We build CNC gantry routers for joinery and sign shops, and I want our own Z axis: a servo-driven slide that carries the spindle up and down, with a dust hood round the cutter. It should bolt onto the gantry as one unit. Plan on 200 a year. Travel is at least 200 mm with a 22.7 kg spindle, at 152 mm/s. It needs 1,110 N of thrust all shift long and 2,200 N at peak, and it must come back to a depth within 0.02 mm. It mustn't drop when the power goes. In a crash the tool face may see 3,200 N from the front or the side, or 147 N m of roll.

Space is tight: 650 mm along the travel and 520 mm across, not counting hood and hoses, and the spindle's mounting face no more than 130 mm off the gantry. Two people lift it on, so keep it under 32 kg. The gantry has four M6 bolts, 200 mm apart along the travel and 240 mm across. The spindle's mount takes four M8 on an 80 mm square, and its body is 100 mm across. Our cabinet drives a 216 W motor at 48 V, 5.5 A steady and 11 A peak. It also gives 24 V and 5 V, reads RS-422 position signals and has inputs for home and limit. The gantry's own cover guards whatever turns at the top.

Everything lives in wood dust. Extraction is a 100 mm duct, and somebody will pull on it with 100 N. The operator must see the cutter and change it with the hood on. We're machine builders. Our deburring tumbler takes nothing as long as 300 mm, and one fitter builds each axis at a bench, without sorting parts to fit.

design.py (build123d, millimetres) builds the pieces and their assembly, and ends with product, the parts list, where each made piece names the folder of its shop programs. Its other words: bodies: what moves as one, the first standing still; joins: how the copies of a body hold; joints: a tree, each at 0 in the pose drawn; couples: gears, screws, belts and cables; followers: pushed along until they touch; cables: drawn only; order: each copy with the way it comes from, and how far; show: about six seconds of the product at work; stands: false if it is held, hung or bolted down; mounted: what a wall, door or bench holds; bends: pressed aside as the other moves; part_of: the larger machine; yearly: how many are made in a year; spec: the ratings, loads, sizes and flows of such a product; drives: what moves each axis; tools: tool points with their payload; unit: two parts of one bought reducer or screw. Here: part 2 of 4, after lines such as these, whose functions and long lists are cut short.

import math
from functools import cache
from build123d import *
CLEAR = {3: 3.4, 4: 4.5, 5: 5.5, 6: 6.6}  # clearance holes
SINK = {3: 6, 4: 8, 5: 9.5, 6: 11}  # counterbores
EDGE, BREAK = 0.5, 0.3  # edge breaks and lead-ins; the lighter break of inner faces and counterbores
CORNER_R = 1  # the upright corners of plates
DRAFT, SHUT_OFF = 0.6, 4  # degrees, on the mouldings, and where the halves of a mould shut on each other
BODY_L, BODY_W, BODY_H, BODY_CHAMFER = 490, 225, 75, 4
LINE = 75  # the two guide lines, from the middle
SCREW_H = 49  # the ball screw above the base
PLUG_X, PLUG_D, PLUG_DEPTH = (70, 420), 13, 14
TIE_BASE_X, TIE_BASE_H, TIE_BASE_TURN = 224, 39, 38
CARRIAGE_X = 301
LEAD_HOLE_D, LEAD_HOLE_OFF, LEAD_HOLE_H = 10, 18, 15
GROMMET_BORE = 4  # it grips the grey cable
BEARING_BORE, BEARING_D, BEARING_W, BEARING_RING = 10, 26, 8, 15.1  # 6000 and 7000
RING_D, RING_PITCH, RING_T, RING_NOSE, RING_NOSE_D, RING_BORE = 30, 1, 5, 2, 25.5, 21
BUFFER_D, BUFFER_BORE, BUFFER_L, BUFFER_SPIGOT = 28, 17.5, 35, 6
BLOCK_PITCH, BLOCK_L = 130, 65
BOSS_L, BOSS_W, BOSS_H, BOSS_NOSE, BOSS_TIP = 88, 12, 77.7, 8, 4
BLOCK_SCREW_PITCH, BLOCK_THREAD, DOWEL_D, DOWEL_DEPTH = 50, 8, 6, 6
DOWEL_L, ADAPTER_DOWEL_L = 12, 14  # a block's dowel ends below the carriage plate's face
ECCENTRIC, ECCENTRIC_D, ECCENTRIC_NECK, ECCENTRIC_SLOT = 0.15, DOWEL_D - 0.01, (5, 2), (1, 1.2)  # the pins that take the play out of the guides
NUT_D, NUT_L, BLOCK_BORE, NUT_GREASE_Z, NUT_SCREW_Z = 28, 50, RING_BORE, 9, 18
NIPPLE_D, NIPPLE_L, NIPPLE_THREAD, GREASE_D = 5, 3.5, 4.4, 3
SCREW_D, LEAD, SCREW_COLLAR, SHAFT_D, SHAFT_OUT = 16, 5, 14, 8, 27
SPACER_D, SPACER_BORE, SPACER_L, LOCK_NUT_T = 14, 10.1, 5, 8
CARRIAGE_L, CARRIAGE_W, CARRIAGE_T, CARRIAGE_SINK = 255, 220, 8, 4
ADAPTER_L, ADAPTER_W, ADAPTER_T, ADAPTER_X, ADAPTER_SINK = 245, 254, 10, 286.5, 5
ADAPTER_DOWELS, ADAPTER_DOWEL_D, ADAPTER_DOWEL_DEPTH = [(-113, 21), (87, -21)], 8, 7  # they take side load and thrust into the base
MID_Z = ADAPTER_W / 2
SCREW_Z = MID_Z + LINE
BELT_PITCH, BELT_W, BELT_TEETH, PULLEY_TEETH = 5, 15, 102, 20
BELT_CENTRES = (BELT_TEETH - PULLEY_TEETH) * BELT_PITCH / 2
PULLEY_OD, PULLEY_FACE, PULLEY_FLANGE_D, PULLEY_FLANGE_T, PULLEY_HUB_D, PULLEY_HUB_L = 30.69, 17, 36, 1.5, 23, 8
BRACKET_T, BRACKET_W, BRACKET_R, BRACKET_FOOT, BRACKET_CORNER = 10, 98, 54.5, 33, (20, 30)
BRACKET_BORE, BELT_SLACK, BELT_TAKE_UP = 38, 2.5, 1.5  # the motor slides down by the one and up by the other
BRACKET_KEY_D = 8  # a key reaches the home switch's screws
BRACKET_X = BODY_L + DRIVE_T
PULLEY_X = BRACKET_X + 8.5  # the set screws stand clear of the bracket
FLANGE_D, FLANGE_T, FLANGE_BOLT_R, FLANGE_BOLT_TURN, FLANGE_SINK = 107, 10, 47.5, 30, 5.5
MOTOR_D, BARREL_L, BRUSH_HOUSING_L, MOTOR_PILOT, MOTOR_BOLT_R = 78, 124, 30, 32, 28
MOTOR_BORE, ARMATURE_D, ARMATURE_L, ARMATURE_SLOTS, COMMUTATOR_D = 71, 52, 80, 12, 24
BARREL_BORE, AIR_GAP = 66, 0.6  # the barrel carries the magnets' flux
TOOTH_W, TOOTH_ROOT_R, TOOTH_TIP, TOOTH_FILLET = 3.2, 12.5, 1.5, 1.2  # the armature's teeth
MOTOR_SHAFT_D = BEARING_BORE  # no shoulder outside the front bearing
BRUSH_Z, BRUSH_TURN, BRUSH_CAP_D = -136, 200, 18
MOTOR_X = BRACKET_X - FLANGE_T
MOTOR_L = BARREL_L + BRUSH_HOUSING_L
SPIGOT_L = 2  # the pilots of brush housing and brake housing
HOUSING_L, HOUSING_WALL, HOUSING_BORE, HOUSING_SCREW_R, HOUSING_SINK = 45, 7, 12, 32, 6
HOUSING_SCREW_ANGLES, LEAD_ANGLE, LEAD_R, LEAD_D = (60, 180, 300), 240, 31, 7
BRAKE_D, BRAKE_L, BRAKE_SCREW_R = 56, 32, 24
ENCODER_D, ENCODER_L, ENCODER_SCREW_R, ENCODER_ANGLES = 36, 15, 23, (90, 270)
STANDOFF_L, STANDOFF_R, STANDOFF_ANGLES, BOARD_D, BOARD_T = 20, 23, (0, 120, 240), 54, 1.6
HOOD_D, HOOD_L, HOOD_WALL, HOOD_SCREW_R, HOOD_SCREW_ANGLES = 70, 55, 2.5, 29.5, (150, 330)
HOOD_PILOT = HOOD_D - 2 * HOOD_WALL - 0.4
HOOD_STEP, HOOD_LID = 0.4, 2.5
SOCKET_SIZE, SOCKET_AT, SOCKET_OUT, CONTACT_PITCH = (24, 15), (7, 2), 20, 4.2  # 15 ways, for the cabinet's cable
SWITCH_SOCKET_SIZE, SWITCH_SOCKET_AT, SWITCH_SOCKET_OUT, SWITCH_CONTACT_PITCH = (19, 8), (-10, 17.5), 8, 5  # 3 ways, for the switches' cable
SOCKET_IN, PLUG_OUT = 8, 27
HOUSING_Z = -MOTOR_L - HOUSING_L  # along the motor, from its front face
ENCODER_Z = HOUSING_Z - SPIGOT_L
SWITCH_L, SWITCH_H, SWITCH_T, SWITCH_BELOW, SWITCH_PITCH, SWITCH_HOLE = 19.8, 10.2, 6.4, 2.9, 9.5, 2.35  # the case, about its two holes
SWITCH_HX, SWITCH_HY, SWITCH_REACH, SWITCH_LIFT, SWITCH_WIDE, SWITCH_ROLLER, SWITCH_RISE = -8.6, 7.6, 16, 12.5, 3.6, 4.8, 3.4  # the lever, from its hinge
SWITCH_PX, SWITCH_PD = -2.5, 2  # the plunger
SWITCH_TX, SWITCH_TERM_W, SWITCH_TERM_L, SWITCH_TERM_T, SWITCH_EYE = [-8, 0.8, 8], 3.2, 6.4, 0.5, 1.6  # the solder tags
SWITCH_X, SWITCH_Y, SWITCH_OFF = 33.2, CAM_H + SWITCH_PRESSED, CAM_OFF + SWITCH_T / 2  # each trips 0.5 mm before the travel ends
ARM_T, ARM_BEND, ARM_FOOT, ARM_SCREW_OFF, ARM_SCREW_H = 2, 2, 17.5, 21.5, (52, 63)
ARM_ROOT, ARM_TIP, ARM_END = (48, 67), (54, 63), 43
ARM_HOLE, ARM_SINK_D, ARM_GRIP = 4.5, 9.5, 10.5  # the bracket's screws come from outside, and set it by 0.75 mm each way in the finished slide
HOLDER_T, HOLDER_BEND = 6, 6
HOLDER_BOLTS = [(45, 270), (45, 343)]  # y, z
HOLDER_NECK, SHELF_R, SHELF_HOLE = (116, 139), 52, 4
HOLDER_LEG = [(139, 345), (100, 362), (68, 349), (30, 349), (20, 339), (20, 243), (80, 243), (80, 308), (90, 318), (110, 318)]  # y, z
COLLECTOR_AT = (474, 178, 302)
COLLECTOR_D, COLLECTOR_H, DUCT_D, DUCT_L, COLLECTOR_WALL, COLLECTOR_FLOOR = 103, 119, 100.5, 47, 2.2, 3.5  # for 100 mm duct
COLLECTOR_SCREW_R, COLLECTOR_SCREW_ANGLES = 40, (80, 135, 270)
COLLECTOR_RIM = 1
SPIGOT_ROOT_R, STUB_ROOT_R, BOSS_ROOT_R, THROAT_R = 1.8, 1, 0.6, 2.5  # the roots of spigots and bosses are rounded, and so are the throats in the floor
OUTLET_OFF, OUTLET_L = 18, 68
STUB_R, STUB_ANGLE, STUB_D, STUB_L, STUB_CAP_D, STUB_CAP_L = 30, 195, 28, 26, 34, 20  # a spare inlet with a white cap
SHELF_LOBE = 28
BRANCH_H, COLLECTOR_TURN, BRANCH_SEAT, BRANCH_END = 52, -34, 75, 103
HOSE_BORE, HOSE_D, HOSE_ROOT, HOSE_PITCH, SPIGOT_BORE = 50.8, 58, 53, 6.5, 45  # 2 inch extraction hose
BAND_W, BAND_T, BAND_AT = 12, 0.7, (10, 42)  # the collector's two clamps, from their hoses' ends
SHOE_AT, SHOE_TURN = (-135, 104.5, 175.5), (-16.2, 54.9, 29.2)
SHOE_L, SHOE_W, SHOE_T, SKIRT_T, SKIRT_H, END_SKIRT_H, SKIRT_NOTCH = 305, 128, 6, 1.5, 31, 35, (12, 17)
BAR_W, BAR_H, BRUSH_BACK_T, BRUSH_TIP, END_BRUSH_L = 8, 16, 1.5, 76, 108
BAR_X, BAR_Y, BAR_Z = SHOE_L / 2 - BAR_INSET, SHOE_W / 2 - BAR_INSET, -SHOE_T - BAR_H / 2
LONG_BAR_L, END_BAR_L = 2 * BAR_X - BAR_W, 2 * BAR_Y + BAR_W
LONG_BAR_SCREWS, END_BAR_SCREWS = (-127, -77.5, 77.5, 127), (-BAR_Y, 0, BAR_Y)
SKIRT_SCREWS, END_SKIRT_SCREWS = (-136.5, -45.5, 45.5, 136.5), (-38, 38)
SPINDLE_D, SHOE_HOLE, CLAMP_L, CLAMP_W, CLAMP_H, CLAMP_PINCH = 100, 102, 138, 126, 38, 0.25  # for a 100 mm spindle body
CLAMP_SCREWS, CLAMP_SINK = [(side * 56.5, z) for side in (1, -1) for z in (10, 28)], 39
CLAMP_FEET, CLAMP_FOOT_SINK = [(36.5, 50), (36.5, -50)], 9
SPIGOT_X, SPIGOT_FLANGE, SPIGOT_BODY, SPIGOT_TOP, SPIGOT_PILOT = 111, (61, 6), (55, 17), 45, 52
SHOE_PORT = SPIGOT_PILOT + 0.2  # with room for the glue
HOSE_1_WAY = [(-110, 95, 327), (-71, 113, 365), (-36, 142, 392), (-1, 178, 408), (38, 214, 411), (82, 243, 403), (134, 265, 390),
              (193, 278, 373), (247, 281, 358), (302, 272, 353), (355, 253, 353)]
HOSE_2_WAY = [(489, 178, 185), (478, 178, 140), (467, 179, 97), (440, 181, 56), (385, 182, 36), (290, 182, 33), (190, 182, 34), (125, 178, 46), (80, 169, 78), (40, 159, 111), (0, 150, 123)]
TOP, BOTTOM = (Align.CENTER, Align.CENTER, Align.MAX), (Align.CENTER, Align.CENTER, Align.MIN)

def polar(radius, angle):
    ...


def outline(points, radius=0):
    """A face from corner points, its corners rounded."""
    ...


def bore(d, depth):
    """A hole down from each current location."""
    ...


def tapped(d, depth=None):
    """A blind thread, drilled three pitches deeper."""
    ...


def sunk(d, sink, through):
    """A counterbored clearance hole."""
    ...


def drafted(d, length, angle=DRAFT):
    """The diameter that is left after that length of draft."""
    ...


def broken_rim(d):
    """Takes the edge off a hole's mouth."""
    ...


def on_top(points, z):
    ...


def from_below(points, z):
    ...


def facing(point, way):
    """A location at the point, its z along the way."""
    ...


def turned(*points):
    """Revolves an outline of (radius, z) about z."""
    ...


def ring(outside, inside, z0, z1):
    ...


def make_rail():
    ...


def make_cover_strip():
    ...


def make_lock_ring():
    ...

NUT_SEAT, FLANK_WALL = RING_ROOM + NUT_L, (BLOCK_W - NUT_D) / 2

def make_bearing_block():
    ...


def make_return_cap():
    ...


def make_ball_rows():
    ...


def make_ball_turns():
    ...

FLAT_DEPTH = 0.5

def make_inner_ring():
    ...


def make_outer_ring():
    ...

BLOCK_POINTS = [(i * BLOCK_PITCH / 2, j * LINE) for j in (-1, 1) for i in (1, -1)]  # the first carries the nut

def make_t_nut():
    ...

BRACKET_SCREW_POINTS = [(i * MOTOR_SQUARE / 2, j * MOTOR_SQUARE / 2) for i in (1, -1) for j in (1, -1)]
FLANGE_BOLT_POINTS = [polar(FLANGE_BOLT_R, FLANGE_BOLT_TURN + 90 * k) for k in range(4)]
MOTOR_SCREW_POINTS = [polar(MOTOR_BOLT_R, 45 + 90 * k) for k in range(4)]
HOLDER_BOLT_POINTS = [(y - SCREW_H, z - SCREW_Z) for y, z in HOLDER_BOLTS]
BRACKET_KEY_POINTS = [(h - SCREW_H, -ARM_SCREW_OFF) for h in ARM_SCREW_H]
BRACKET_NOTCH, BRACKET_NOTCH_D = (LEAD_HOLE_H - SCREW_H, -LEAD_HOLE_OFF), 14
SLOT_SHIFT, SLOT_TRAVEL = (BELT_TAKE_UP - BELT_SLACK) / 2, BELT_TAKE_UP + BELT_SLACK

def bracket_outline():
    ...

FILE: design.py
def make_motor_bracket():
    with BuildPart() as bracket:
        extrude(bracket_outline(), BRACKET_T)
        with Locations((0, 0, BRACKET_T)):
            bore(BRACKET_BORE, BRACKET_T)
        with Locations((*BRACKET_NOTCH, BRACKET_T)):  # clears the grommet of the home switch's leads
            bore(BRACKET_NOTCH_D, BRACKET_T)
        with Locations(*on_top(BRACKET_KEY_POINTS, BRACKET_T)):
            bore(BRACKET_KEY_D, BRACKET_T)
        with Locations(*on_top(BRACKET_SCREW_POINTS, BRACKET_T)):
            bore(CLEAR[5], BRACKET_T)
        with Locations(*on_top(HOLDER_BOLT_POINTS, BRACKET_T)):
            bore(6, BRACKET_T)
        with BuildSketch():  # slots, to tighten the belt
            with Locations((0, BELT_CENTRES + SLOT_SHIFT)):
                SlotCenterToCenter(SLOT_TRAVEL, BRACKET_BORE, rotation=90)
                with Locations(*FLANGE_BOLT_POINTS):
                    SlotCenterToCenter(SLOT_TRAVEL, CLEAR[5], rotation=90)
        extrude(amount=BRACKET_T, mode=Mode.SUBTRACT)
    return bracket.part


def make_motor_flange():
    with BuildPart() as flange:
        ring(FLANGE_D, MOTOR_PILOT, 0, FLANGE_T)
        chamfer(flange.edges().filter_by(GeomType.CIRCLE), EDGE)
        with Locations(*on_top(MOTOR_SCREW_POINTS, FLANGE_T)):
            sunk(5, FLANGE_SINK, FLANGE_T)
        with Locations(*on_top(FLANGE_BOLT_POINTS, FLANGE_T)):
            bore(5, FLANGE_T)
    return flange.part


def timing_pulley(shaft):
    face = PULLEY_HUB_L + PULLEY_FLANGE_T
    with BuildSketch() as groove:
        Polygon((0.3, 1.625), (-2.16, 1.525), (-2.16, -1.525), (0.3, -1.625), align=None)
        fillet(groove.vertices().sort_by(Axis.X)[:2], 1.48)
    with BuildPart() as pulley:
        with BuildSketch(Plane.XY.offset(face)):
            Circle(PULLEY_OD / 2)
            with PolarLocations(PULLEY_OD / 2, PULLEY_TEETH):
                add(groove.sketch, mode=Mode.SUBTRACT)
        extrude(amount=PULLEY_FACE)
        with Locations((0, 0, PULLEY_HUB_L), (0, 0, face + PULLEY_FACE)):
            Cylinder(PULLEY_FLANGE_D / 2, PULLEY_FLANGE_T, align=BOTTOM)
        Cylinder(PULLEY_HUB_D / 2, PULLEY_HUB_L, align=BOTTOM)
        Cylinder(shaft / 2, 100, mode=Mode.SUBTRACT)
        with Locations(*[facing((x * PULLEY_HUB_D / 2, y * PULLEY_HUB_D / 2, PULLEY_HUB_L / 2), (x, y, 0)) for x, y in ((1, 0), (0, 1))]):
            bore(4, PULLEY_HUB_D / 2)
    return pulley.part


def make_pulley():
    return timing_pulley(SHAFT_D)


def make_motor_pulley():
    return timing_pulley(MOTOR_SHAFT_D)


def make_belt():
    radius = PULLEY_TEETH * BELT_PITCH / (2 * math.pi)
    tooth = [(-1.45, -0.6), (-1.3, -1.5), (-0.55, -2.45), (0.55, -2.45), (1.3, -1.5), (1.45, -0.6)]  # along the belt, and outside its pitch line

    def point(along, out):
        half_turns, along = divmod(along, BELT_TEETH * BELT_PITCH / 2)
        if along < BELT_CENTRES:
            x, y = radius + out, along - BELT_CENTRES / 2
        else:
            x, y = polar(radius + out, math.degrees((along - BELT_CENTRES) / radius))
            y += BELT_CENTRES / 2
        return (-x, -y) if half_turns % 2 else (x, y)

    with BuildPart() as belt:
        with BuildSketch():
            SlotCenterToCenter(BELT_CENTRES, 2 * (radius + 1.2), rotation=90)
            Polygon(*[point(k * BELT_PITCH + along, out) for k in range(BELT_TEETH) for along, out in tooth + [(BELT_PITCH / 2, -0.53)]], align=None, mode=Mode.SUBTRACT)
        extrude(amount=BELT_W / 2, both=True)
    return belt.part


# ---------------------------------------------------------------- the servo motor as it is bought: z = 0 on its front face
FRONT_BEARING_Z, REAR_BEARING_Z = -BEARING_W - 1, 1 - MOTOR_L
ARMATURE_Z = -26 - ARMATURE_L
BRAKE_Z = -MOTOR_L - SPIGOT_L
KEY_Z = BRAKE_Z - 8
HOUSING_SCREW_POINTS = [polar(HOUSING_SCREW_R, angle) for angle in HOUSING_SCREW_ANGLES]
BRAKE_SCREW_POINTS = [polar(BRAKE_SCREW_R, angle) for angle in HOUSING_SCREW_ANGLES]
ENCODER_SCREW_POINTS = [polar(ENCODER_SCREW_R, angle) for angle in ENCODER_ANGLES]
STANDOFF_POINTS = [polar(STANDOFF_R, angle) for angle in STANDOFF_ANGLES]
HOOD_SCREW_POINTS = [polar(HOOD_SCREW_R, angle) for angle in HOOD_SCREW_ANGLES]
LEAD_POINT = polar(LEAD_R, LEAD_ANGLE)
BRUSH_PLACES = [Location((0, 0, BRUSH_Z), (0, 0, BRUSH_TURN + turn)) * Rot(0, 90, 0) for turn in (0, 180)]


def make_motor_barrel():
    pilot, recess = MOTOR_PILOT / 2 - 0.015, SPIGOT_L + EDGE - BARREL_L
    with BuildPart() as barrel:  # with its front end shield, and a recess for the brush housing's pilot
        turned((9, 2.5), (pilot - EDGE, 2.5), (pilot, 2), (pilot, 0), (MOTOR_D / 2, 0), (MOTOR_D / 2, -BARREL_L), (MOTOR_BORE / 2, -BARREL_L),
               (MOTOR_BORE / 2, recess), (BARREL_BORE / 2, recess), (BARREL_BORE / 2, -10), (BEARING_D / 2, -10), (BEARING_D / 2, -1), (9, -1))
        with Locations(*on_top(MOTOR_SCREW_POINTS, 0)):
            bore(5, 10)
    return barrel.part


def make_motor_magnet():
    with BuildPart() as magnet:
        with BuildSketch(Plane.XZ):
            with Locations((ARMATURE_D / 2 + AIR_GAP, ARMATURE_Z - 2)):
                Rectangle((BARREL_BORE - ARMATURE_D) / 2 - AIR_GAP, ARMATURE_L + 4, align=(Align.MIN, Align.MIN))
        revolve(axis=Axis.Z, revolution_arc=130)
    return magnet.part


def make_brush_housing():
    pilot = MOTOR_BORE / 2 - 0.03
    with BuildPart() as housing:  # the rear end shield
        turned((MOTOR_D / 2, -BARREL_L), (MOTOR_D / 2, EDGE - MOTOR_L), (MOTOR_D / 2 - EDGE, -MOTOR_L), (pilot, -MOTOR_L), (pilot, BRAKE_Z + EDGE),
               (pilot - EDGE, BRAKE_Z), (9, BRAKE_Z), (9, REAR_BEARING_Z), (BEARING_D / 2, REAR_BEARING_Z), (BEARING_D / 2, 10 - MOTOR_L),
               (34, 10 - MOTOR_L), (34, 2 - BARREL_L), (MOTOR_BORE / 2, 2 - BARREL_L), (MOTOR_BORE / 2, -BARREL_L))
        with Locations(*from_below(HOUSING_SCREW_POINTS, BRAKE_Z)):
            bore(4, 12)
        with Locations(*from_below(BRAKE_SCREW_POINTS, BRAKE_Z)):
            bore(3, 12)
        with Locations(*from_below([LEAD_POINT], BRAKE_Z)):
            bore(LEAD_D - 1, 12)
        with Locations(*[place * Pos(0, 0, MOTOR_D / 2) for place in BRUSH_PLACES]):
            bore(14, 10)
    return housing.part


def armature_slots():
    """Between teeth of even width; each holds 60 wires of 0.8 mm."""
    with BuildSketch() as slots:
        Circle(ARMATURE_D / 2 - TOOTH_TIP)
        Circle(TOOTH_ROOT_R, mode=Mode.SUBTRACT)
        with PolarLocations(ARMATURE_D / 4, ARMATURE_SLOTS, start_angle=180 / ARMATURE_SLOTS):
            Rectangle(ARMATURE_D / 2, TOOTH_W, mode=Mode.SUBTRACT)
        fillet(slots.vertices(), TOOTH_FILLET)
    return slots.sketch


def make_motor_armature():
    with BuildPart() as stack:
        with BuildSketch(Plane.XY.offset(ARMATURE_Z)):
            Circle(ARMATURE_D / 2)
            Circle(6, mode=Mode.SUBTRACT)
            add(armature_slots(), mode=Mode.SUBTRACT)
            with PolarLocations(ARMATURE_D / 2, ARMATURE_SLOTS):
                Rectangle(6, 1.8, mode=Mode.SUBTRACT)
        extrude(amount=ARMATURE_L)
    return stack.part


def make_motor_winding():
    with BuildPart() as winding:  # with the commutator
        with BuildSketch(Plane.XY.offset(ARMATURE_Z)):
            add(armature_slots())
        extrude(amount=ARMATURE_L)
        for z, way in ((ARMATURE_Z + ARMATURE_L, 1), (ARMATURE_Z, -1)):  # end turns
            turned((10, z), (25, z), (24, z + way * 8), (20, z + way * 12), (10, z + way * 12))
        turned((6, ARMATURE_Z - 12), (15, ARMATURE_Z - 12), (15, BRUSH_Z + 9), (COMMUTATOR_D / 2, BRUSH_Z + 9), (COMMUTATOR_D / 2, BRUSH_Z - 7), (6, BRUSH_Z - 7))
    return winding.part


def make_motor_shaft():
    front, rear, seat_r, end = PULLEY_X - MOTOR_X + 26, ENCODER_Z - 12, MOTOR_SHAFT_D / 2, SHAFT_D / 2
    with BuildPart() as shaft:
        turned((0, front), (seat_r - EDGE, front), (seat_r, front - EDGE), (seat_r, FRONT_BEARING_Z), (6, FRONT_BEARING_Z), (6, REAR_BEARING_Z + BEARING_W),
               (seat_r, REAR_BEARING_Z + BEARING_W), (seat_r, BRAKE_Z + 1), (end, BRAKE_Z + 1), (end, rear + EDGE), (end - EDGE, rear), (0, rear))
        with Locations((MOTOR_SHAFT_D - FLAT_DEPTH, 0, front)):
            Box(MOTOR_SHAFT_D, MOTOR_SHAFT_D, 26, align=TOP, mode=Mode.SUBTRACT)
        with BuildSketch(Plane.YZ.offset(end - 1.2)):  # keyway for the brake
            with Locations((0, KEY_Z)):
                SlotOverall(8, 2, rotation=90)
        extrude(amount=2, mode=Mode.SUBTRACT)
    return shaft.part


def make_brush_holder():
    with BuildPart() as holder:  # z runs out from the motor's axis; with its screw cap
        turned((0, 14), (7, 14), (7, MOTOR_D / 2), (BRUSH_CAP_D / 2, MOTOR_D / 2), (BRUSH_CAP_D / 2, 45), (BRUSH_CAP_D / 2 - 1, 46), (0, 46))
        Box(10.1, 6.1, 2 * 38, mode=Mode.SUBTRACT)
        with Locations((0, 0, 46)):
            Box(12, 1.5, 2, mode=Mode.SUBTRACT)
    return holder.part


def make_carbon_brush():
    with BuildPart() as brush:
        with Locations((0, 0, 10)):
            Box(10, 6, 16, align=BOTTOM)
        Cylinder(COMMUTATOR_D / 2, 20, rotation=(0, 90, 0), mode=Mode.SUBTRACT)
    return brush.part


def make_brush_spring():
    with BuildPart() as spring:  # 20 long when free
        ring(5.4, 4.4, 26, 38)
    return spring.part


# ---------------------------------------------------------------- brake, encoder and their covers, in the motor's coordinates
def make_key():
    with BuildPart() as key:  # DIN 6885 A
        with BuildSketch():
            SlotOverall(8, 2)
        extrude(amount=2)
    return key.part


def make_brake_body():
    with BuildPart() as body:  # friction flange, spacer sleeves, armature plate and coil
        ring(BRAKE_D, 15, BRAKE_Z, BRAKE_Z - 3)
        ring(BRAKE_D - 1, 15, BRAKE_Z - 8.05, BRAKE_Z - 11)
        ring(BRAKE_D, 15, BRAKE_Z - 11.15, BRAKE_Z - BRAKE_L)
        with Locations(*on_top(BRAKE_SCREW_POINTS, BRAKE_Z)):
            Cylinder(2.75, 12, align=TOP)
            bore(3.2, BRAKE_L)
    return body.part


def make_brake_disc():
    with BuildPart() as disc:
        ring(38, SHAFT_D, BRAKE_Z - 3.2, BRAKE_Z - 7.85)  # drawn released
        ring(14, SHAFT_D, BRAKE_Z - 3.2, BRAKE_Z - 13)
        with Locations((SHAFT_D / 2, 0, BRAKE_Z)):
            Box(2, 2, BRAKE_L, align=TOP, mode=Mode.SUBTRACT)
    return disc.part


def make_brake_housing():
    inside, outside, pilot = MOTOR_BORE / 2, MOTOR_D / 2, HOOD_PILOT / 2
    with BuildPart() as housing:
        turned((inside + EDGE, -MOTOR_L), (outside - EDGE, -MOTOR_L), (outside, -MOTOR_L - EDGE), (outside, HOUSING_Z + EDGE), (outside - EDGE, HOUSING_Z),
               (pilot, HOUSING_Z), (pilot, ENCODER_Z + EDGE), (pilot - EDGE, ENCODER_Z), (HOUSING_BORE / 2, ENCODER_Z), (HOUSING_BORE / 2, HOUSING_Z + HOUSING_WALL),
               (inside, HOUSING_Z + HOUSING_WALL), (inside, -MOTOR_L - EDGE))
        wall = HOUSING_WALL + SPIGOT_L
        with Locations(*from_below(HOUSING_SCREW_POINTS, ENCODER_Z)):
            sunk(4, HOUSING_SINK, wall)
        with Locations(*from_below(ENCODER_SCREW_POINTS + STANDOFF_POINTS + HOOD_SCREW_POINTS, ENCODER_Z)):
            bore(3, wall)
        with Locations(*from_below([LEAD_POINT], ENCODER_Z)):
            bore(LEAD_D, wall)
    return housing.part


def make_encoder_case():
    with BuildPart() as case:
        ring(ENCODER_D, 10, ENCODER_Z, ENCODER_Z - ENCODER_L)
        with BuildSketch(Plane.XY.offset(ENCODER_Z)):  # ears
            SlotCenterToCenter(2 * ENCODER_SCREW_R, 7, rotation=90)
            Circle(5, mode=Mode.SUBTRACT)
            with Locations(*ENCODER_SCREW_POINTS):
                Circle(1.6, mode=Mode.SUBTRACT)
        extrude(amount=-2.5)
        with Locations((0, 0, ENCODER_Z - 2)):
            bore(28, ENCODER_L - 3.5)
        with Locations((-ENCODER_D / 2, 0, ENCODER_Z - 9)):  # its five-pin socket
            Box(6, 14, 6)
    return case.part


def make_encoder_disc():
    with BuildPart() as disc:
        ring(25.4, 14, ENCODER_Z - 5, ENCODER_Z - 5.4)
        ring(14, SHAFT_D - 0.05, ENCODER_Z - 5, ENCODER_Z - 12)  # a push-on hub
    return disc.part


def make_standoff():
    with BuildPart() as standoff:
        with BuildSketch():
            RegularPolygon(2.75, 6, major_radius=False)
        extrude(amount=STANDOFF_L)
        Cylinder(1.5, 6, align=TOP)
        with Locations((0, 0, STANDOFF_L)):
            bore(3, 6)
    return standoff.part


def make_line_driver_board():
    with BuildPart() as board:
        Cylinder(BOARD_D / 2, BOARD_T, align=BOTTOM)
        with Locations(*on_top(STANDOFF_POINTS, BOARD_T)):
            bore(3.2, BOARD_T)
    return board.part


def hood_form(shrink):
    """The cap's outside, or, shrunk by its wall, its inside; a duct takes the power leads past the board."""
    with BuildPart() as form:
        with BuildSketch(Plane.XY.offset(HOUSING_Z)):
            Circle(HOOD_D / 2 - shrink)
        extrude(amount=(shrink or HOOD_LID) - HOOD_L, taper=DRAFT)
        if not shrink:  # the end stands back by a step
            with Locations((0, 0, HOUSING_Z + HOOD_LID - HOOD_L)):
                Cylinder(drafted(HOOD_D, HOOD_L) / 2 - HOOD_STEP, HOOD_LID, align=TOP)
        fillet(form.edges().sort_by(Axis.Z)[0], 0.8)
        with BuildSketch(Plane.XY.offset(HOUSING_Z)):
            with PolarLocations(HOOD_D / 2 - 2, 1, start_angle=LEAD_ANGLE):
                RectangleRounded(12 - 2 * shrink, 13 - 2 * shrink, 3.5 - shrink)
        extrude(amount=shrink + 4 - HOOD_L, taper=DRAFT)
    return form.part


def make_encoder_cap():
    back = HOUSING_Z - HOOD_L
    with BuildPart() as hood:
        add(hood_form(0))
        add(hood_form(HOOD_WALL), mode=Mode.SUBTRACT)
        with BuildSketch(Plane.XY.offset(ENCODER_Z)):  # a rib on each side of each screw stands on the housing
            with Locations(*[Rot(0, 0, angle) * Pos(HOOD_SCREW_R + 1, side * 3) for angle in HOOD_SCREW_ANGLES for side in (1, -1)]):
                Rectangle(5.4, 1)
        extrude(amount=back + HOOD_WALL / 2 - ENCODER_Z, taper=-DRAFT)
        with Locations(*from_below(HOOD_SCREW_POINTS, back)):
            bore(CLEAR[3], HOOD_WALL)
        for (x, y), (w, h) in ((SOCKET_AT, SOCKET_SIZE), (SWITCH_SOCKET_AT, SWITCH_SOCKET_SIZE)):
            with Locations((x, y, back)):
                Box(w + 0.2, h + 0.2, HOOD_WALL, align=BOTTOM, mode=Mode.SUBTRACT)
    return hood.part


def panel_socket(size, out, pitch, columns, rows):
    w, h = size
    with BuildPart() as socket:  # z = 0 on the panel, which lies below
        with Locations((0, 0, -SOCKET_IN)):
            Box(w, h, SOCKET_IN + out, align=BOTTOM)
        Box(w + 2, h + 2, 1.5, align=BOTTOM)
        with BuildSketch(Plane.XZ):  # barbs behind the panel
            Polygon((w / 2 - 1, -7), (w / 2, -7), (w / 2 + 0.6, -HOOD_WALL), (w / 2 - 1, -HOOD_WALL), align=None)
            mirror(about=Plane.YZ)
        extrude(amount=h / 5, both=True)
        with Locations((0, 0, 2)):
            Box(w - 2, h - 2, out, align=BOTTOM, mode=Mode.SUBTRACT)
        with Locations((0, 0, 2)):  # a cavity for each contact
            with GridLocations(pitch, pitch, columns, rows):
                bore(3.2, SOCKET_IN + 2)
    return socket.part


def make_socket():
    return panel_socket(SOCKET_SIZE, SOCKET_OUT, CONTACT_PITCH, 5, 3)


def make_switch_socket():
    return panel_socket(SWITCH_SOCKET_SIZE, SWITCH_SOCKET_OUT, SWITCH_CONTACT_PITCH, 3, 1)


def make_plug():
    w, h = SWITCH_SOCKET_SIZE
    with BuildPart() as plug:
        with Locations((0, 0, 2)):
            Box(w - 2.1, h - 2.1, SWITCH_SOCKET_OUT, align=BOTTOM)
        with Locations((0, 0, PLUG_OUT)):
            Box(w, h, PLUG_OUT - SWITCH_SOCKET_OUT - 0.3, align=TOP)
            Box(w + 3, h + 1, 2, align=TOP)  # a rim to pull it by
            with GridLocations(SWITCH_CONTACT_PITCH, 1, 3, 1):
                bore(3.2, 10)
    return plug.part


# ---------------------------------------------------------------- switches: x out from the end plate, y above the base, z away from the guide line
ARM_FLAT = [(ARM_T + ARM_BEND, ARM_ROOT[0]), (8, ARM_ROOT[0]), (ARM_END, ARM_TIP[0]), (ARM_END, ARM_TIP[1]), (8, ARM_ROOT[1]), (ARM_T + ARM_BEND, ARM_ROOT[1])]
ARM_SCREW_POINTS = [(0, h, ARM_SCREW_OFF - SWITCH_OFF) for h in ARM_SCREW_H]
SWITCH_SCREW_POINTS = [(SWITCH_X + side * SWITCH_PITCH / 2, SWITCH_Y) for side in (1, -1)]
COMMON, CLOSED, TAG_EYE = SWITCH_TX[0], SWITCH_TX[2], 2.2 - SWITCH_BELOW - SWITCH_TERM_L  # a switch's solder tags: the common one is under the hinge


def bend_section(thickness, radius):
    """A quarter ring about the origin, in the first quadrant."""
    with BuildSketch() as section:
        Circle(radius + thickness)
        Circle(radius, mode=Mode.SUBTRACT)
        Rectangle(radius + thickness, radius + thickness, align=(Align.MIN, Align.MIN), mode=Mode.INTERSECT)
    return section.sketch


def make_switch_bracket():
    """The switch hangs under the arm's face, z = 0; the foot turns the same way, on the end plate."""
    low, high = ARM_ROOT
    with BuildPart() as bracket:
        extrude(outline(ARM_FLAT), ARM_T, dir=(0, 0, 1))
        with BuildSketch(Plane(origin=(ARM_T + ARM_BEND, low, -ARM_BEND), x_dir=(-1, 0, 0), z_dir=(0, 1, 0))):
            add(bend_section(ARM_T, ARM_BEND))
        extrude(amount=high - low)
        with Locations((0, low, -ARM_BEND)):
            Box(ARM_T, high - low, SWITCH_OFF - ARM_FOOT - ARM_BEND, align=(Align.MIN, Align.MIN, Align.MAX))
        with Locations(*[facing(point, (-1, 0, 0)) for point in ARM_SCREW_POINTS]):
            bore(3, ARM_T)
        with Locations(*on_top(SWITCH_SCREW_POINTS, ARM_T)):
            bore(2, ARM_T)
    return bracket.part

def make_switch_case():
    top = SWITCH_H - SWITCH_BELOW
    with BuildPart() as case:
        with Locations((0, top - SWITCH_H / 2, SWITCH_T / 2)):
            Box(SWITCH_L, SWITCH_H, SWITCH_T)
        chamfer(case.edges().filter_by(Axis.Z), 0.4)
        with Locations((-SWITCH_PITCH / 2, 0, SWITCH_T / 2), (SWITCH_PITCH / 2, 0, SWITCH_T / 2)):
            Cylinder(SWITCH_HOLE / 2, SWITCH_T, mode=Mode.SUBTRACT)
        with Locations((SWITCH_PX, top - 1.4, SWITCH_T / 2)):
            Box(SWITCH_PD + 0.9, 2.8, SWITCH_PD + 0.1, mode=Mode.SUBTRACT)  # the plunger's guide
        with Locations((SWITCH_HX, SWITCH_HY, SWITCH_T / 2)):
            Cylinder(0.65, SWITCH_WIDE + 0.2, mode=Mode.SUBTRACT)  # groove for the lever's hinge
        with BuildSketch(Plane.XY.offset(SWITCH_T - 1.2)):
            with Locations((0, top - SWITCH_H / 2)):
                Rectangle(SWITCH_L, SWITCH_H)
                Rectangle(SWITCH_L - 0.4, SWITCH_H - 0.4, mode=Mode.SUBTRACT)
        extrude(amount=0.15, mode=Mode.SUBTRACT)  # joint of case and cover
    return case.part


def make_switch_lever():
    under = (SWITCH_PX - SWITCH_HX) * math.tan(math.radians(SWITCH_LIFT)) + SWITCH_HY  # the lever's height over the plunger
    foot = SWITCH_H - SWITCH_BELOW - 1
    with BuildPart() as lever:
        with Locations(Location((SWITCH_HX, SWITCH_HY, SWITCH_T / 2), (0, 0, SWITCH_LIFT))):
            Cylinder(0.6, SWITCH_WIDE)  # rolled end, the hinge
            with Locations((SWITCH_REACH / 2, 0, 0)):
                Box(SWITCH_REACH, 0.3, SWITCH_WIDE)
            if SWITCH_ROLLER:
                with Locations((SWITCH_REACH, SWITCH_RISE / 2 + 0.3, SWITCH_WIDE / 2 - 0.15), (SWITCH_REACH, SWITCH_RISE / 2 + 0.3, 0.15 - SWITCH_WIDE / 2)):
                    Box(2, SWITCH_RISE + 0.9, 0.3)  # ears
                with Locations((SWITCH_REACH, SWITCH_RISE, 0)):
                    Cylinder(SWITCH_ROLLER / 2, SWITCH_WIDE - 0.6)
                    Cylinder(0.6, SWITCH_WIDE + 0.4)
        with Locations(Location((SWITCH_PX, (under - 0.1 + foot) / 2, SWITCH_T / 2), (90, 0, 0))):
            Cylinder(SWITCH_PD / 2, under - 0.1 - foot)  # the plunger, which follows the lever
    return lever.part


def make_switch_terminals():
    with BuildPart() as tabs:
        with Locations(*[(x, -SWITCH_BELOW - SWITCH_TERM_L / 2, SWITCH_T / 2) for x in SWITCH_TX]):
            Box(SWITCH_TERM_T, SWITCH_TERM_L, SWITCH_TERM_W)
        if SWITCH_EYE:
            with Locations(*[Location((x, -SWITCH_BELOW - SWITCH_TERM_L + 2.2, SWITCH_T / 2), (0, 90, 0)) for x in SWITCH_TX]):
                Cylinder(SWITCH_EYE / 2, 2, mode=Mode.SUBTRACT)
    return tabs.part


# ---------------------------------------------------------------- collector
SHELF_SCREW_POINTS = [polar(COLLECTOR_SCREW_R, angle) for angle in COLLECTOR_SCREW_ANGLES]
HOLDER_X = BRACKET_X - COLLECTOR_AT[0]  # the holder is drawn about the middle of the collector's floor
HOLDER_SET_BACK = HOLDER_T + HOLDER_BEND
NECK_Y = [y - COLLECTOR_AT[1] for y in HOLDER_NECK]


@cache
def shelf_outline():
    edge = HOLDER_X - HOLDER_SET_BACK
    with BuildSketch() as shelf:
        Circle(SHELF_R)
        Polygon((0, 0), (0, -SHELF_R), (edge, NECK_Y[0]), (edge, 0), align=None)
        with Locations((edge, 0)):
            Rectangle(SHELF_R, 3 * SHELF_R, align=(Align.MIN, Align.CENTER), mode=Mode.SUBTRACT)
        with Locations(polar(STUB_R, 180)):
            Circle(SHELF_LOBE)
        with Locations((OUTLET_OFF, 0)):  # room for the lower hose, and for the spare inlet
            Circle(HOSE_D / 2 + 2, mode=Mode.SUBTRACT)
        SlotCenterPoint(Vector(*polar(STUB_R, STUB_ANGLE)) / 2, polar(STUB_R, STUB_ANGLE), STUB_D + 2 * STUB_ROOT_R + 1, mode=Mode.SUBTRACT)
        fillet([v for v in shelf.vertices() if abs(v.X - edge) < 0.01 and v.Y > NECK_Y[1]], 2)
    return shelf.sketch


@cache
def leg_outline():
    _, y, z = COLLECTOR_AT
    with BuildSketch() as leg:
        Polygon(*[(a - y, b - z) for a, b in HOLDER_LEG], (NECK_Y[0], 2 * HOLDER_BEND), (NECK_Y[0], HOLDER_BEND), (NECK_Y[1], HOLDER_BEND), align=None)
        with Locations(*[(a - y, b - z) for a, b in HOLDER_BOLTS]):
            Circle(CLEAR[6] / 2, mode=Mode.SUBTRACT)
    return leg.sketch


def make_collector_holder():
    with BuildPart() as holder:
        extrude(shelf_outline(), -HOLDER_T, dir=(0, 0, 1))
        with Locations(*SHELF_SCREW_POINTS):
            bore(SHELF_HOLE, HOLDER_T)
        with BuildSketch(Plane(origin=(HOLDER_X - HOLDER_SET_BACK, NECK_Y[0], HOLDER_BEND), x_dir=(1, 0, 0), z_dir=(0, 1, 0))):
            add(bend_section(HOLDER_T, HOLDER_BEND))
        extrude(amount=NECK_Y[1] - NECK_Y[0])
        with BuildSketch(Plane.YZ.offset(HOLDER_X - HOLDER_T)):
            add(leg_outline())
        extrude(amount=HOLDER_T, dir=(1, 0, 0))
    return holder.part


BRANCH = Location((0, 0, BRANCH_H), (0, -90, 0))  # the collector is drawn with its branch toward -x, and stands turned on the shelf
OUTLET_POINT, BOSS_POINTS = polar(OUTLET_OFF, -COLLECTOR_TURN), [polar(COLLECTOR_SCREW_R, angle - COLLECTOR_TURN) for angle in COLLECTOR_SCREW_ANGLES]
STUB_POINT, STUB_BORE = polar(STUB_R, STUB_ANGLE - COLLECTOR_TURN), STUB_D - 2 * COLLECTOR_WALL
COLLECTOR_TOP = COLLECTOR_H + DUCT_L


def circles_about(part, points, z):
    """The round edges that have their centres at the points."""
    return [edge for edge in part.edges().filter_by(GeomType.CIRCLE) if any((edge.arc_center - Vector(x, y, z)).length < 0.01 for x, y in points)]


def collector_inside():
    """The chamber, the lower outlet and the spare inlet."""
    mouth = drafted(DUCT_D, DUCT_L) - 2 * COLLECTOR_WALL
    with BuildPart() as room:
        turned((0, COLLECTOR_FLOOR), (drafted(mouth, COLLECTOR_TOP - COLLECTOR_FLOOR) / 2, COLLECTOR_FLOOR), (mouth / 2, COLLECTOR_TOP), (0, COLLECTOR_TOP))
        fillet(room.edges().filter_by(GeomType.CIRCLE).sort_by(Axis.Z)[0], 1.2)
        with Locations((*OUTLET_POINT, COLLECTOR_FLOOR)):
            Cone(drafted(SPIGOT_BORE + 1, OUTLET_L + COLLECTOR_FLOOR) / 2, (SPIGOT_BORE + 1) / 2, OUTLET_L + COLLECTOR_FLOOR, align=TOP)
        with Locations((*STUB_POINT, COLLECTOR_FLOOR)):
            Cone(drafted(STUB_BORE, STUB_L + COLLECTOR_FLOOR) / 2, STUB_BORE / 2, STUB_L + COLLECTOR_FLOOR, align=TOP)
        fillet(circles_about(room, [OUTLET_POINT, STUB_POINT], COLLECTOR_FLOOR), THROAT_R)
    return room.part


def make_collector():
    with BuildPart() as collector:
        turned((0, 0), (drafted(COLLECTOR_D, COLLECTOR_H) / 2, 0), (COLLECTOR_D / 2, COLLECTOR_H), (DUCT_D / 2, COLLECTOR_H),
               (drafted(DUCT_D, DUCT_L) / 2, COLLECTOR_TOP), (0, COLLECTOR_TOP))
        fillet(collector.edges().filter_by(GeomType.CIRCLE).sort_by(Axis.Z)[0], 5)
        fillet(collector.edges().filter_by(GeomType.CIRCLE).sort_by(Axis.Z)[-1], COLLECTOR_RIM)
        with Locations(STUB_POINT):
            Cone(STUB_D / 2, drafted(STUB_D, -STUB_L) / 2, STUB_L, align=TOP)
        for place, length in ((BRANCH, BRANCH_END), (Location((*OUTLET_POINT, 0), (180, 0, 0)), OUTLET_L)):  # spigots for 2 inch hose
            with Locations(place):
                Cone(drafted(HOSE_BORE, 12 - length) / 2, drafted(HOSE_BORE, 10) / 2, length - 2, align=BOTTOM)
            with Locations(place * Pos(0, 0, length - 2)):
                Cone(drafted(HOSE_BORE, 10) / 2, HOSE_BORE / 2 - 1, 2, align=BOTTOM)
        fillet(collector.edges().filter_by(GeomType.BSPLINE), SPIGOT_ROOT_R)  # where the branch leaves the wall
        fillet(circles_about(collector, [OUTLET_POINT], 0), SPIGOT_ROOT_R)
        fillet(circles_about(collector, [STUB_POINT], 0), STUB_ROOT_R)
        add(collector_inside(), mode=Mode.SUBTRACT)
        with Locations(BRANCH):
            Cone(drafted(SPIGOT_BORE + 1, BRANCH_END) / 2, (SPIGOT_BORE + 1) / 2, BRANCH_END, align=BOTTOM, mode=Mode.SUBTRACT)
        with Locations(*on_top(BOSS_POINTS, COLLECTOR_FLOOR)):  # bosses for thread-forming screws
            Cone(3.9, 3.7, 11, align=BOTTOM)
        fillet(circles_about(collector, BOSS_POINTS, COLLECTOR_FLOOR), BOSS_ROOT_R)
        with Locations(*on_top(BOSS_POINTS, 0)):
            Cone(1.45, 1.33, 11.5, align=BOTTOM, mode=Mode.SUBTRACT)
    return collector.part


def make_inlet_cap():
    inside, outside, floor = STUB_D / 2 - 0.1, STUB_CAP_D / 2, 2.5
    with BuildPart() as cap:  # z = 0 on the inlet's end
        turned((0, 0), (0, -floor), (outside - 1, -floor), (outside, 1 - floor), (outside, STUB_CAP_L - floor), (inside + 1, STUB_CAP_L - floor),
               (inside, STUB_CAP_L - floor - 2), (inside, 0))
    return cap.part


# ---------------------------------------------------------------- dust shoe
SHOE_SCREW_POINTS = ([(x, side * BAR_Y) for side in (-1, 1) for x in LONG_BAR_SCREWS] + [(side * BAR_X, y) for side in (-1, 1) for y in END_BAR_SCREWS])
SPIGOT_POINTS = [(-SPIGOT_X, 0), (SPIGOT_X, 0)]


def shoe_flat():
    with BuildSketch() as flat:
        RectangleRounded(SHOE_L - 2 * SKIRT_T, SHOE_W - 2 * SKIRT_T, CORNER_R)
        Circle(SHOE_HOLE / 2, mode=Mode.SUBTRACT)
        with Locations(*SPIGOT_POINTS):
            Circle(SHOE_PORT / 2, mode=Mode.SUBTRACT)
    return flat.sketch


def make_shoe_plate():
    with BuildPart() as plate:
        extrude(shoe_flat(), -SHOE_T)
        chamfer(plate.edges().filter_by(Plane.XY), BREAK)
        with Locations(*SHOE_SCREW_POINTS):
            bore(CLEAR[4], SHOE_T)
        with Locations(*CLAMP_FEET):
            bore(5, SHOE_T)
    return plate.part


def shoe_bar(length, top_screws, side_screws):
    with BuildPart() as bar:
        Box(length, BAR_W, BAR_H)
        with Locations(*[(x, 0, BAR_H / 2) for x in top_screws]):
            bore(4, BAR_H)
        with Locations(*[facing((x, -BAR_W / 2, 0), (0, -1, 0)) for x in side_screws]):
            bore(4, BAR_W)
    return bar.part


def make_long_bar():
    return shoe_bar(LONG_BAR_L, LONG_BAR_SCREWS, SKIRT_SCREWS)


def make_end_bar():
    return shoe_bar(END_BAR_L, END_BAR_SCREWS, END_SKIRT_SCREWS)


def long_skirt_flat():
    with BuildSketch() as flat:
        RectangleRounded(SHOE_L - 1, SKIRT_H, CORNER_R, align=(Align.CENTER, Align.MAX))
        with Locations(*[(x, BAR_Z) for x in SKIRT_SCREWS]):
            Circle(CLEAR[4] / 2, mode=Mode.SUBTRACT)
    return flat.sketch


def make_long_skirt():
    with BuildPart() as skirt:
        extrude(long_skirt_flat(), SKIRT_T)
        chamfer([edge for face in skirt.faces().filter_by(Plane.XY) for edge in face.outer_wire().edges()], BREAK)
    return skirt.part


def make_end_skirt():
    front, back, (notch_w, notch_h) = SKIRT_T + 0.5 - SHOE_W / 2, SHOE_W / 2, SKIRT_NOTCH
    with BuildPart() as skirt:
        with BuildSketch():
            add(outline([(front, 0), (front, -END_SKIRT_H), (back - notch_w, -END_SKIRT_H), (back - notch_w, notch_h - END_SKIRT_H), (back, notch_h - END_SKIRT_H), (back, 0)], 1))
            with Locations(*[(x, BAR_Z) for x in END_SKIRT_SCREWS]):
                Circle(CLEAR[4] / 2, mode=Mode.SUBTRACT)
        extrude(amount=SKIRT_T, dir=(0, 0, 1))
    return skirt.part


def strip_brush(length, screws):
    """A strip brush in its h-shaped holder: the holder's outer face is on z = 0, the bristles hang to -y."""
    root, tufts = -SKIRT_H + 1, round(length / 5)
    step = length / tufts
    with BuildPart() as brush:
        with BuildSketch(Plane.ZY.offset(-length / 2)):
            Polygon((0, -SHOE_T), (-BRUSH_BACK_T, -SHOE_T), (-BRUSH_BACK_T, root + 7), (-5, root + 7), (-5, root - 6), (0, root - 6), align=None)
        extrude(amount=length, dir=(-1, 0, 0))
        with Locations(*[(x, BAR_Z) for x in screws]):
            bore(CLEAR[4], BRUSH_BACK_T)
        for row, (depth, lean) in enumerate(((-2.3, 4), (-4.6, -1))):  # two staggered rows of tufts, which splay
            edge = []
            for k in range(tufts - row):
                x, tip = (k + row / 2) * step - length / 2, -BRUSH_TIP - root + 5 + (0, 2, 1, 3.5, 0.5)[(3 * k + row) % 5]
                edge += [(x, -14), (x + 0.25 * step, tip), (x + 0.75 * step, tip)]
            last = length / 2 - row * step / 2
            with BuildSketch(Plane(Location((0, root - 5, depth), (-lean, 0, 0)))):
                Polygon((edge[0][0], 0), *edge, (last, -14), (last, 0), align=None)
            extrude(amount=2)
    return brush.part


def make_long_brush():
    return strip_brush(SHOE_L - 4, SKIRT_SCREWS)


def make_end_brush():
    return strip_brush(END_BRUSH_L, END_SKIRT_SCREWS)


@cache
def clamp_outline():
    """Each half falls short of a half circle, so that the two squeeze the spindle."""
    with BuildSketch() as half:
        Rectangle(CLAMP_L / 2, CLAMP_W, align=(Align.MIN, Align.CENTER))
        with Locations((-CLAMP_PINCH, 0)):
            Circle(SPINDLE_D / 2, mode=Mode.SUBTRACT)
        fillet(half.vertices(), EDGE)
    return half.sketch


def clamp_blank():
    with BuildPart() as blank:
        extrude(clamp_outline(), CLAMP_H)
        chamfer(blank.edges().filter_by(Plane.XY), BREAK)
    return blank.part


def make_clamp_body():
    with BuildPart() as clamp:
        add(clamp_blank())
        with Locations(*on_top(CLAMP_FEET, CLAMP_H)):
            sunk(5, CLAMP_FOOT_SINK, CLAMP_H)
            broken_rim(SINK[5])
        with Locations(*[facing((0, y, z), (-1, 0, 0)) for y, z in CLAMP_SCREWS]):
            tapped(5)
    return clamp.part


def make_clamp_cap():
    with BuildPart() as clamp:
        add(clamp_blank())
        with Locations(*[facing((CLAMP_L / 2, y, z), (1, 0, 0)) for y, z in CLAMP_SCREWS]):
            sunk(5, CLAMP_SINK, CLAMP_L / 2)
            broken_rim(SINK[5])
    return clamp.part


SPIGOT = [(SPIGOT_PILOT / 2 - EDGE, -SHOE_T), (SPIGOT_PILOT / 2, EDGE - SHOE_T), (SPIGOT_PILOT / 2, 0), (SPIGOT_FLANGE[0] / 2, 0),
          (SPIGOT_FLANGE[0] / 2, SPIGOT_FLANGE[1]), (SPIGOT_BODY[0] / 2, SPIGOT_FLANGE[1]), (SPIGOT_BODY[0] / 2, SPIGOT_BODY[1]),
          (HOSE_BORE / 2 + 0.3, SPIGOT_BODY[1]), (HOSE_BORE / 2 + 0.3, SPIGOT_TOP - 2), (HOSE_BORE / 2 - 1, SPIGOT_TOP)]
SPIGOT_ROUND = 2.5


def make_spigot():
    with BuildPart() as spigot:  # for 2 inch hose
        turned((SPIGOT_BORE / 2, -SHOE_T), *SPIGOT, (SPIGOT_BORE / 2, SPIGOT_TOP))
        fillet(spigot.edges().filter_by(GeomType.CIRCLE).group_by(SortBy.RADIUS)[-1].sort_by(Axis.Z)[-1], SPIGOT_ROUND)
    return spigot.part


# ---------------------------------------------------------------- hoses, drawn where they hang
SHOE = Location(SHOE_AT, SHOE_TURN)
COLLECTOR = Location(COLLECTOR_AT)
SHOE_MOUTHS = [Plane(SHOE * Pos(x, y, SPIGOT_BODY[1])) for x, y in SPIGOT_POINTS]
BRANCH_MOUTH = Plane(COLLECTOR * Rot(0, 0, COLLECTOR_TURN) * BRANCH * Pos(0, 0, BRANCH_SEAT))
OUTLET_MOUTH = Plane(COLLECTOR * Location((OUTLET_OFF, 0, -12), (180, 0, 0)))


def hose(start, way, end, end_run, band_at):
    """A ribbed hose from a plain cuff on the shoe, straight over both spigots; the collector's clamp flattens its ribs."""
    cuff, a, b = BAND_W + 4, start.origin + start.z_dir * 32, end.origin + end.z_dir * end_run
    with BuildLine() as path:
        Line(start.origin, a)
        Spline(a, *way, b, tangents=(start.z_dir, -end.z_dir), tangent_scalars=(1, 1))
        Line(b, end.origin)
    line = Wire(path.edges())
    ribs = round((line.length - cuff) / HOSE_PITCH)
    pitch = (line.length - cuff) / ribs
    across = start.x_dir

    def circles(stations):
        x_dir, wires = across, []
        for along, d in stations:
            t = min(along / line.length, 1)
            z_dir = line.tangent_at(t)
            x_dir = (x_dir - z_dir * x_dir.dot(z_dir)).normalized()
            wires.append(Wire.make_circle(d / 2, Plane(line.position_at(t), x_dir, z_dir)))
        return wires

    outside = [(0, HOSE_D), (cuff - 1, HOSE_D)] + [(cuff + (k + f) * pitch, d) for k in range(ribs) for f, d in ((0.1, HOSE_ROOT), (0.45, HOSE_D), (0.75, HOSE_D))]
    outside = [(along, d) for along, d in outside if d == HOSE_D or abs(line.length - band_at - along) > BAND_W / 2 + 1]
    inside = [(0, HOSE_BORE)] + [(cuff + (k + 0.1) * pitch, HOSE_BORE) for k in range(0, ribs, 2)]
    skin, lining = circles(outside + [(line.length, HOSE_D)]), circles(inside + [(line.length, HOSE_BORE)])
    with BuildPart() as tube:
        walls = [*Shell.make_loft(skin, ruled=True).faces(), *Shell.make_loft(lining, ruled=True).faces()]
        add(Solid(Shell(walls + [Face(skin[k], [lining[k]]) for k in (0, -1)])).fix(), clean=False)
    return tube.part


def make_upper_hose():
    return hose(SHOE_MOUTHS[0], HOSE_1_WAY, BRANCH_MOUTH, 32, BAND_AT[0])


def make_lower_hose():
    return hose(SHOE_MOUTHS[1], HOSE_2_WAY[::-1], OUTLET_MOUTH, 60, BAND_AT[1])


def make_hose_clamp():
    outside = HOSE_D / 2 + BAND_T
    with BuildPart() as clamp:
        ring(2 * outside, HOSE_D, -BAND_W / 2, BAND_W / 2)
        with Locations((0, -outside - 4, 0)):  # the worm in its housing
            Cylinder(4.5, 20, rotation=(0, 90, 0))
            with Locations((0, 2.6, 0)):
                Box(18, 4, BAND_W + 1)
        with BuildSketch(Plane.YZ.offset(-10)):
            with Locations((-outside - 4, 0)):
                RegularPolygon(3.5, 6, major_radius=False)
        extrude(amount=-9)
        with PolarLocations(outside, 14, start_angle=-68, angular_range=70):  # the rack, embossed in the band
            Box(0.6, 1, 6, mode=Mode.SUBTRACT)
    return clamp.part


# ---------------------------------------------------------------- small bought parts
def hexagon_socket(across, depth, z):
    with BuildSketch(Plane.XY.offset(z)) as socket:
        RegularPolygon(across / 2, 6, major_radius=False)
    extrude(socket.sketch, -depth, mode=Mode.SUBTRACT)


def shank(d, length):
    return [(d / 2, 0), (d / 2, 0.1 * d - length), (0.4 * d, -length), (0, -length)]


@cache
def cap_screw(d, length):
    head, key = {2: (3.8, 1.5), 3: (5.5, 2.5), 4: (7, 3), 5: (8.5, 4), 6: (10, 5)}[d]
    with BuildPart() as screw:  # ISO 4762
        turned((0, d), (head / 2 - 0.1 * d, d), (head / 2, 0.9 * d), (head / 2, 0), *shank(d, length))
        hexagon_socket(key, 0.55 * d, d)
    return screw.part


@cache
def button_screw(d, length):
    head, high, key = {3: (5.7, 1.65, 2), 4: (7.6, 2.2, 2.5), 5: (9.5, 2.75, 3), 6: (10.5, 3.3, 4)}[d]
    with BuildPart() as screw:  # ISO 7380
        with BuildSketch(Plane.XZ):
            with BuildLine():
                Polyline((head / 2, 0.15 * high), (head / 2, 0), *shank(d, length), (0, high), (0.24 * head, high))
                RadiusArc((0.24 * head, high), (head / 2, 0.15 * high), 0.55 * head)
            make_face()
        revolve(axis=Axis.Z)
        hexagon_socket(key, 0.6 * high, high)
    return screw.part


@cache
def set_screw(d, length):
    with BuildPart() as screw:  # ISO 4026
        turned((0, 0), *shank(d, length))
        hexagon_socket(d / 2, 0.4 * length, 0)
    return screw.part


def make_cover_screw():
    with BuildPart() as screw:  # ISO 10642, M3 x 8
        turned((0, 0), (3.36, 0), (1.5, -1.86), *shank(3, 8)[1:])
        hexagon_socket(2, 1.1, 0)
    return screw.part


def make_tapping_screw():
    with BuildPart() as screw:  # 3.5 x 16
        turned((0, 2.9), (2.25, 2.9), (3.3, 1.6), (3.3, 0), (1.75, 0), (1.75, -13.2), (0.35, -16), (0, -16))
        with Locations((0, 0, 2.9)):
            for turn in (0, 90):
                Box(3.6, 0.8, 3, rotation=(0, 0, turn), mode=Mode.SUBTRACT)
    return screw.part


def make_flange_bolt():
    with BuildPart() as bolt:  # DIN 6921, M6 x 16
        turned((0, 2), (5, 2), (7.1, 1.1), (7.1, 0), *shank(6, 16))
        with BuildSketch():
            RegularPolygon(5, 6, major_radius=False)
        extrude(amount=6.6)
    return bolt.part


def make_lock_nut():
    with BuildPart() as nut:  # M10 x 1; its own set screw locks it on the thread
        with BuildSketch():
            RegularPolygon(8.5, 6, major_radius=False)
            Circle(BEARING_BORE / 2, mode=Mode.SUBTRACT)
        extrude(amount=LOCK_NUT_T)
        with BuildSketch(Plane(facing((0, 8.5, LOCK_NUT_T - 2.5), (0, 1, 0)))):
            RegularPolygon(0.75, 6, major_radius=False)
        extrude(amount=-1.5, mode=Mode.SUBTRACT)
    return nut.part


def make_washer():
    with BuildPart() as washer:  # ISO 7089, M5
        ring(10, 5.3, 0, 1)
    return washer.part


def make_switch_washer():
    with BuildPart() as washer:  # ISO 7089, M3
        ring(7, 3.2, 0, 0.5)
    return washer.part


def dowel_pin(d, length):
    with BuildPart() as dowel:  # ISO 2338
        Cylinder(d / 2, length, align=BOTTOM)
        chamfer(dowel.edges().filter_by(GeomType.CIRCLE), d / 10)
    return dowel.part


def make_dowel():
    return dowel_pin(DOWEL_D, DOWEL_L)


def make_adapter_dowel():
    return dowel_pin(ADAPTER_DOWEL_D, ADAPTER_DOWEL_L)


def make_grease_nipple():
    with BuildPart() as nipple:  # flush, with a DIN 3405 funnel for a pointed nozzle; its ball valve is not drawn
        turned((0.6, -NIPPLE_L), (0.6, -1.3), (1.9, 0), *shank(NIPPLE_D, NIPPLE_L)[:-1])
        Box(NIPPLE_D, 0.6, 1.2, mode=Mode.SUBTRACT)
    return nipple.part


def make_buffer():
    outside, spigot, inside = BUFFER_D / 2, BLOCK_BORE / 2 + 0.2, BUFFER_BORE / 2
    with BuildPart() as buffer:  # its spigot is pressed into the nut's lock ring, or into the block behind
        turned((inside, BUFFER_L), (inside, -BUFFER_SPIGOT), (spigot - EDGE, -BUFFER_SPIGOT), (spigot, 1 - BUFFER_SPIGOT), (spigot, 0), (outside, 0),
               (outside, BUFFER_L - EDGE), (outside - EDGE, BUFFER_L))
    return buffer.part


def push_plug(hole, head, depth):
    with BuildPart() as plug:
        turned((0, 1.6), (head / 4, 1.4), (head / 2, 0.7), (head / 2, 0), (hole / 2 + 0.25, 0), (hole / 2 + 0.25, 1 - depth), (hole / 2 - 0.5, -depth),
               (hole / 2 - 1.2, -depth), (hole / 2 - 1.2, 0), (0, 0))
    return plug.part


def make_side_plug():
    return push_plug(PLUG_D, 16.5, 5)


def make_spare_cap():
    return push_plug(RING_D, 33, 5)


def make_grommet():
    with BuildPart() as grommet:
        turned((GROMMET_BORE / 2, 3), (5.5, 3), (6.5, 2), (6.5, 0), (LEAD_HOLE_D / 2 + 0.2, 0), (LEAD_HOLE_D / 2 + 0.2, -7), (4.4, -8), (GROMMET_BORE / 2, -8))
    return grommet.part


def make_tie_base():
    with BuildPart() as base:
        Box(28, 28, 1.5, align=BOTTOM)
        with BuildSketch(Plane.XY.offset(1.5)):
            Rectangle(26, 26)
        with BuildSketch(Plane.XY.offset(5)):
            Rectangle(14, 14)
        loft()
        with Locations((0, 0, 1.5)):
            Box(10, 10, 4, align=BOTTOM, mode=Mode.SUBTRACT)
            for turn in (0, 90):  # a tie passes either way
                Box(30, 5.5, 2, align=BOTTOM, rotation=(0, 0, turn), mode=Mode.SUBTRACT)
            bore(CLEAR[3], 1.5)
    return base.part


def make_label():
    with BuildPart() as label:
        with BuildSketch():
            RectangleRounded(58, 35, 2)
        extrude(amount=0.2)
    return label.part


def make_wire_nut():
    with BuildPart() as nut:
        turned((0, 24), (3.2, 24), (4.2, 23), (4.8, 12), (6.3, 10), (6.5, 0), (5.3, 0), (3, 19), (0, 19))
        with PolarLocations(7.2, 2):  # wings
            Box(3.4, 1.6, 11, align=BOTTOM)
    return nut.part


# ---------------------------------------------------------------- where the pieces stand
BODY = Location((0, 0, MID_Z), (0, 90, 0))
DRIVE_END = BODY * Pos(0, 0, BODY_L)
TURN_ROUND = Rot(0, 180, 0)
CARRIAGE = Location((CARRIAGE_X, BOSS_H, MID_Z), (-90, 0, 0))
TOOL = CARRIAGE * Pos(0, 0, CARRIAGE_T)
ADAPTER = Location((ADAPTER_X, 0, MID_Z), (90, 0, 0))
STATIONS = [BODY * Pos(across, 0, CARRIAGE_X + along + ECCENTRIC * (across > 0)) for along, across in BLOCK_POINTS]
BLOCKS = STATIONS[:2] + [place * TURN_ROUND for place in STATIONS[2:]]  # each has its nipple toward the nearer side of the body
CAPS = [place * turn * Pos(0, 0, BLOCK_L / 2) for place in STATIONS for turn in (Pos(), TURN_ROUND)]
NUT = BLOCKS[0] * Pos(0, SCREW_H, BLOCK_L / 2 - NUT_SEAT)
SCREW = Location(Plane((0, SCREW_H, SCREW_Z), x_dir=(0, 1, 0), z_dir=(1, 0, 0)))
BRACKET = SCREW * Pos(0, 0, BRACKET_X)
MOTOR = SCREW * Pos(0, BELT_CENTRES, MOTOR_X)
PULLEYS = [SCREW * Pos(0, up, PULLEY_X) for up in (0, BELT_CENTRES)]
BELT = SCREW * Pos(0, BELT_CENTRES / 2, PULLEY_X + PULLEY_HUB_L + PULLEY_FLANGE_T + PULLEY_FACE / 2)
BOARD = MOTOR * Location((0, 0, ENCODER_Z - STANDOFF_L), (180, 0, 0))
SOCKET, SWITCH_SOCKET = [MOTOR * place for place in from_below([SOCKET_AT, SWITCH_SOCKET_AT], HOUSING_Z - HOOD_L)]
ARMS = [Pos(BODY_L, 0, SCREW_Z - SWITCH_OFF) * TURN_ROUND, Pos(0, 0, MID_Z - LINE + SWITCH_OFF)]  # home, far limit
ARM_SCREWS = [arm * facing(point, (-1, 0, 0)) * Pos(0, 0, ARM_GRIP) for arm in ARMS for point in ARM_SCREW_POINTS]
SWITCHES = [arm * Location((SWITCH_X, SWITCH_Y, -SWITCH_T), (0, 0, 180)) for arm in ARMS]
TIE_BASE = Location((TIE_BASE_X, TIE_BASE_H, MID_Z + BODY_W / 2), (0, 0, TIE_BASE_TURN))
SIDES = [SHOE * Rot(0, 0, turn) * Location((0, -out, 0), (90, 0, 0))  # inner faces of the front, left and right skirts
         for turn, out in ((0, SHOE_W / 2 - SKIRT_T), (-90, SHOE_L / 2 - SKIRT_T), (90, SHOE_L / 2 - SKIRT_T))]
BANDS = [Location(mouth) * Location((0, 0, BAND_W / 2 + 2), (0, 0, 150)) for mouth in SHOE_MOUTHS]
BANDS += [Location(OUTLET_MOUTH) * Location((0, 0, BAND_AT[1]), (180, 0, -25)), Location(BRANCH_MOUTH) * Location((0, 0, BAND_AT[0]), (0, 0, -90))]
WIRE_NUT = facing((527, 22, 118), (0, 0, 1))  # on the drive plate's outer side, clear of the gantry

if __name__ == "__main__":
    rail, strip, block, cap, rows, turns = make_rail(), make_cover_strip(), make_bearing_block(), make_return_cap(), make_ball_rows(), make_ball_turns()
    lock_ring, inner, outer, dowel, t_nut, buffer = make_lock_ring(), make_inner_ring(), make_outer_ring(), make_dowel(), make_t_nut(), make_buffer()
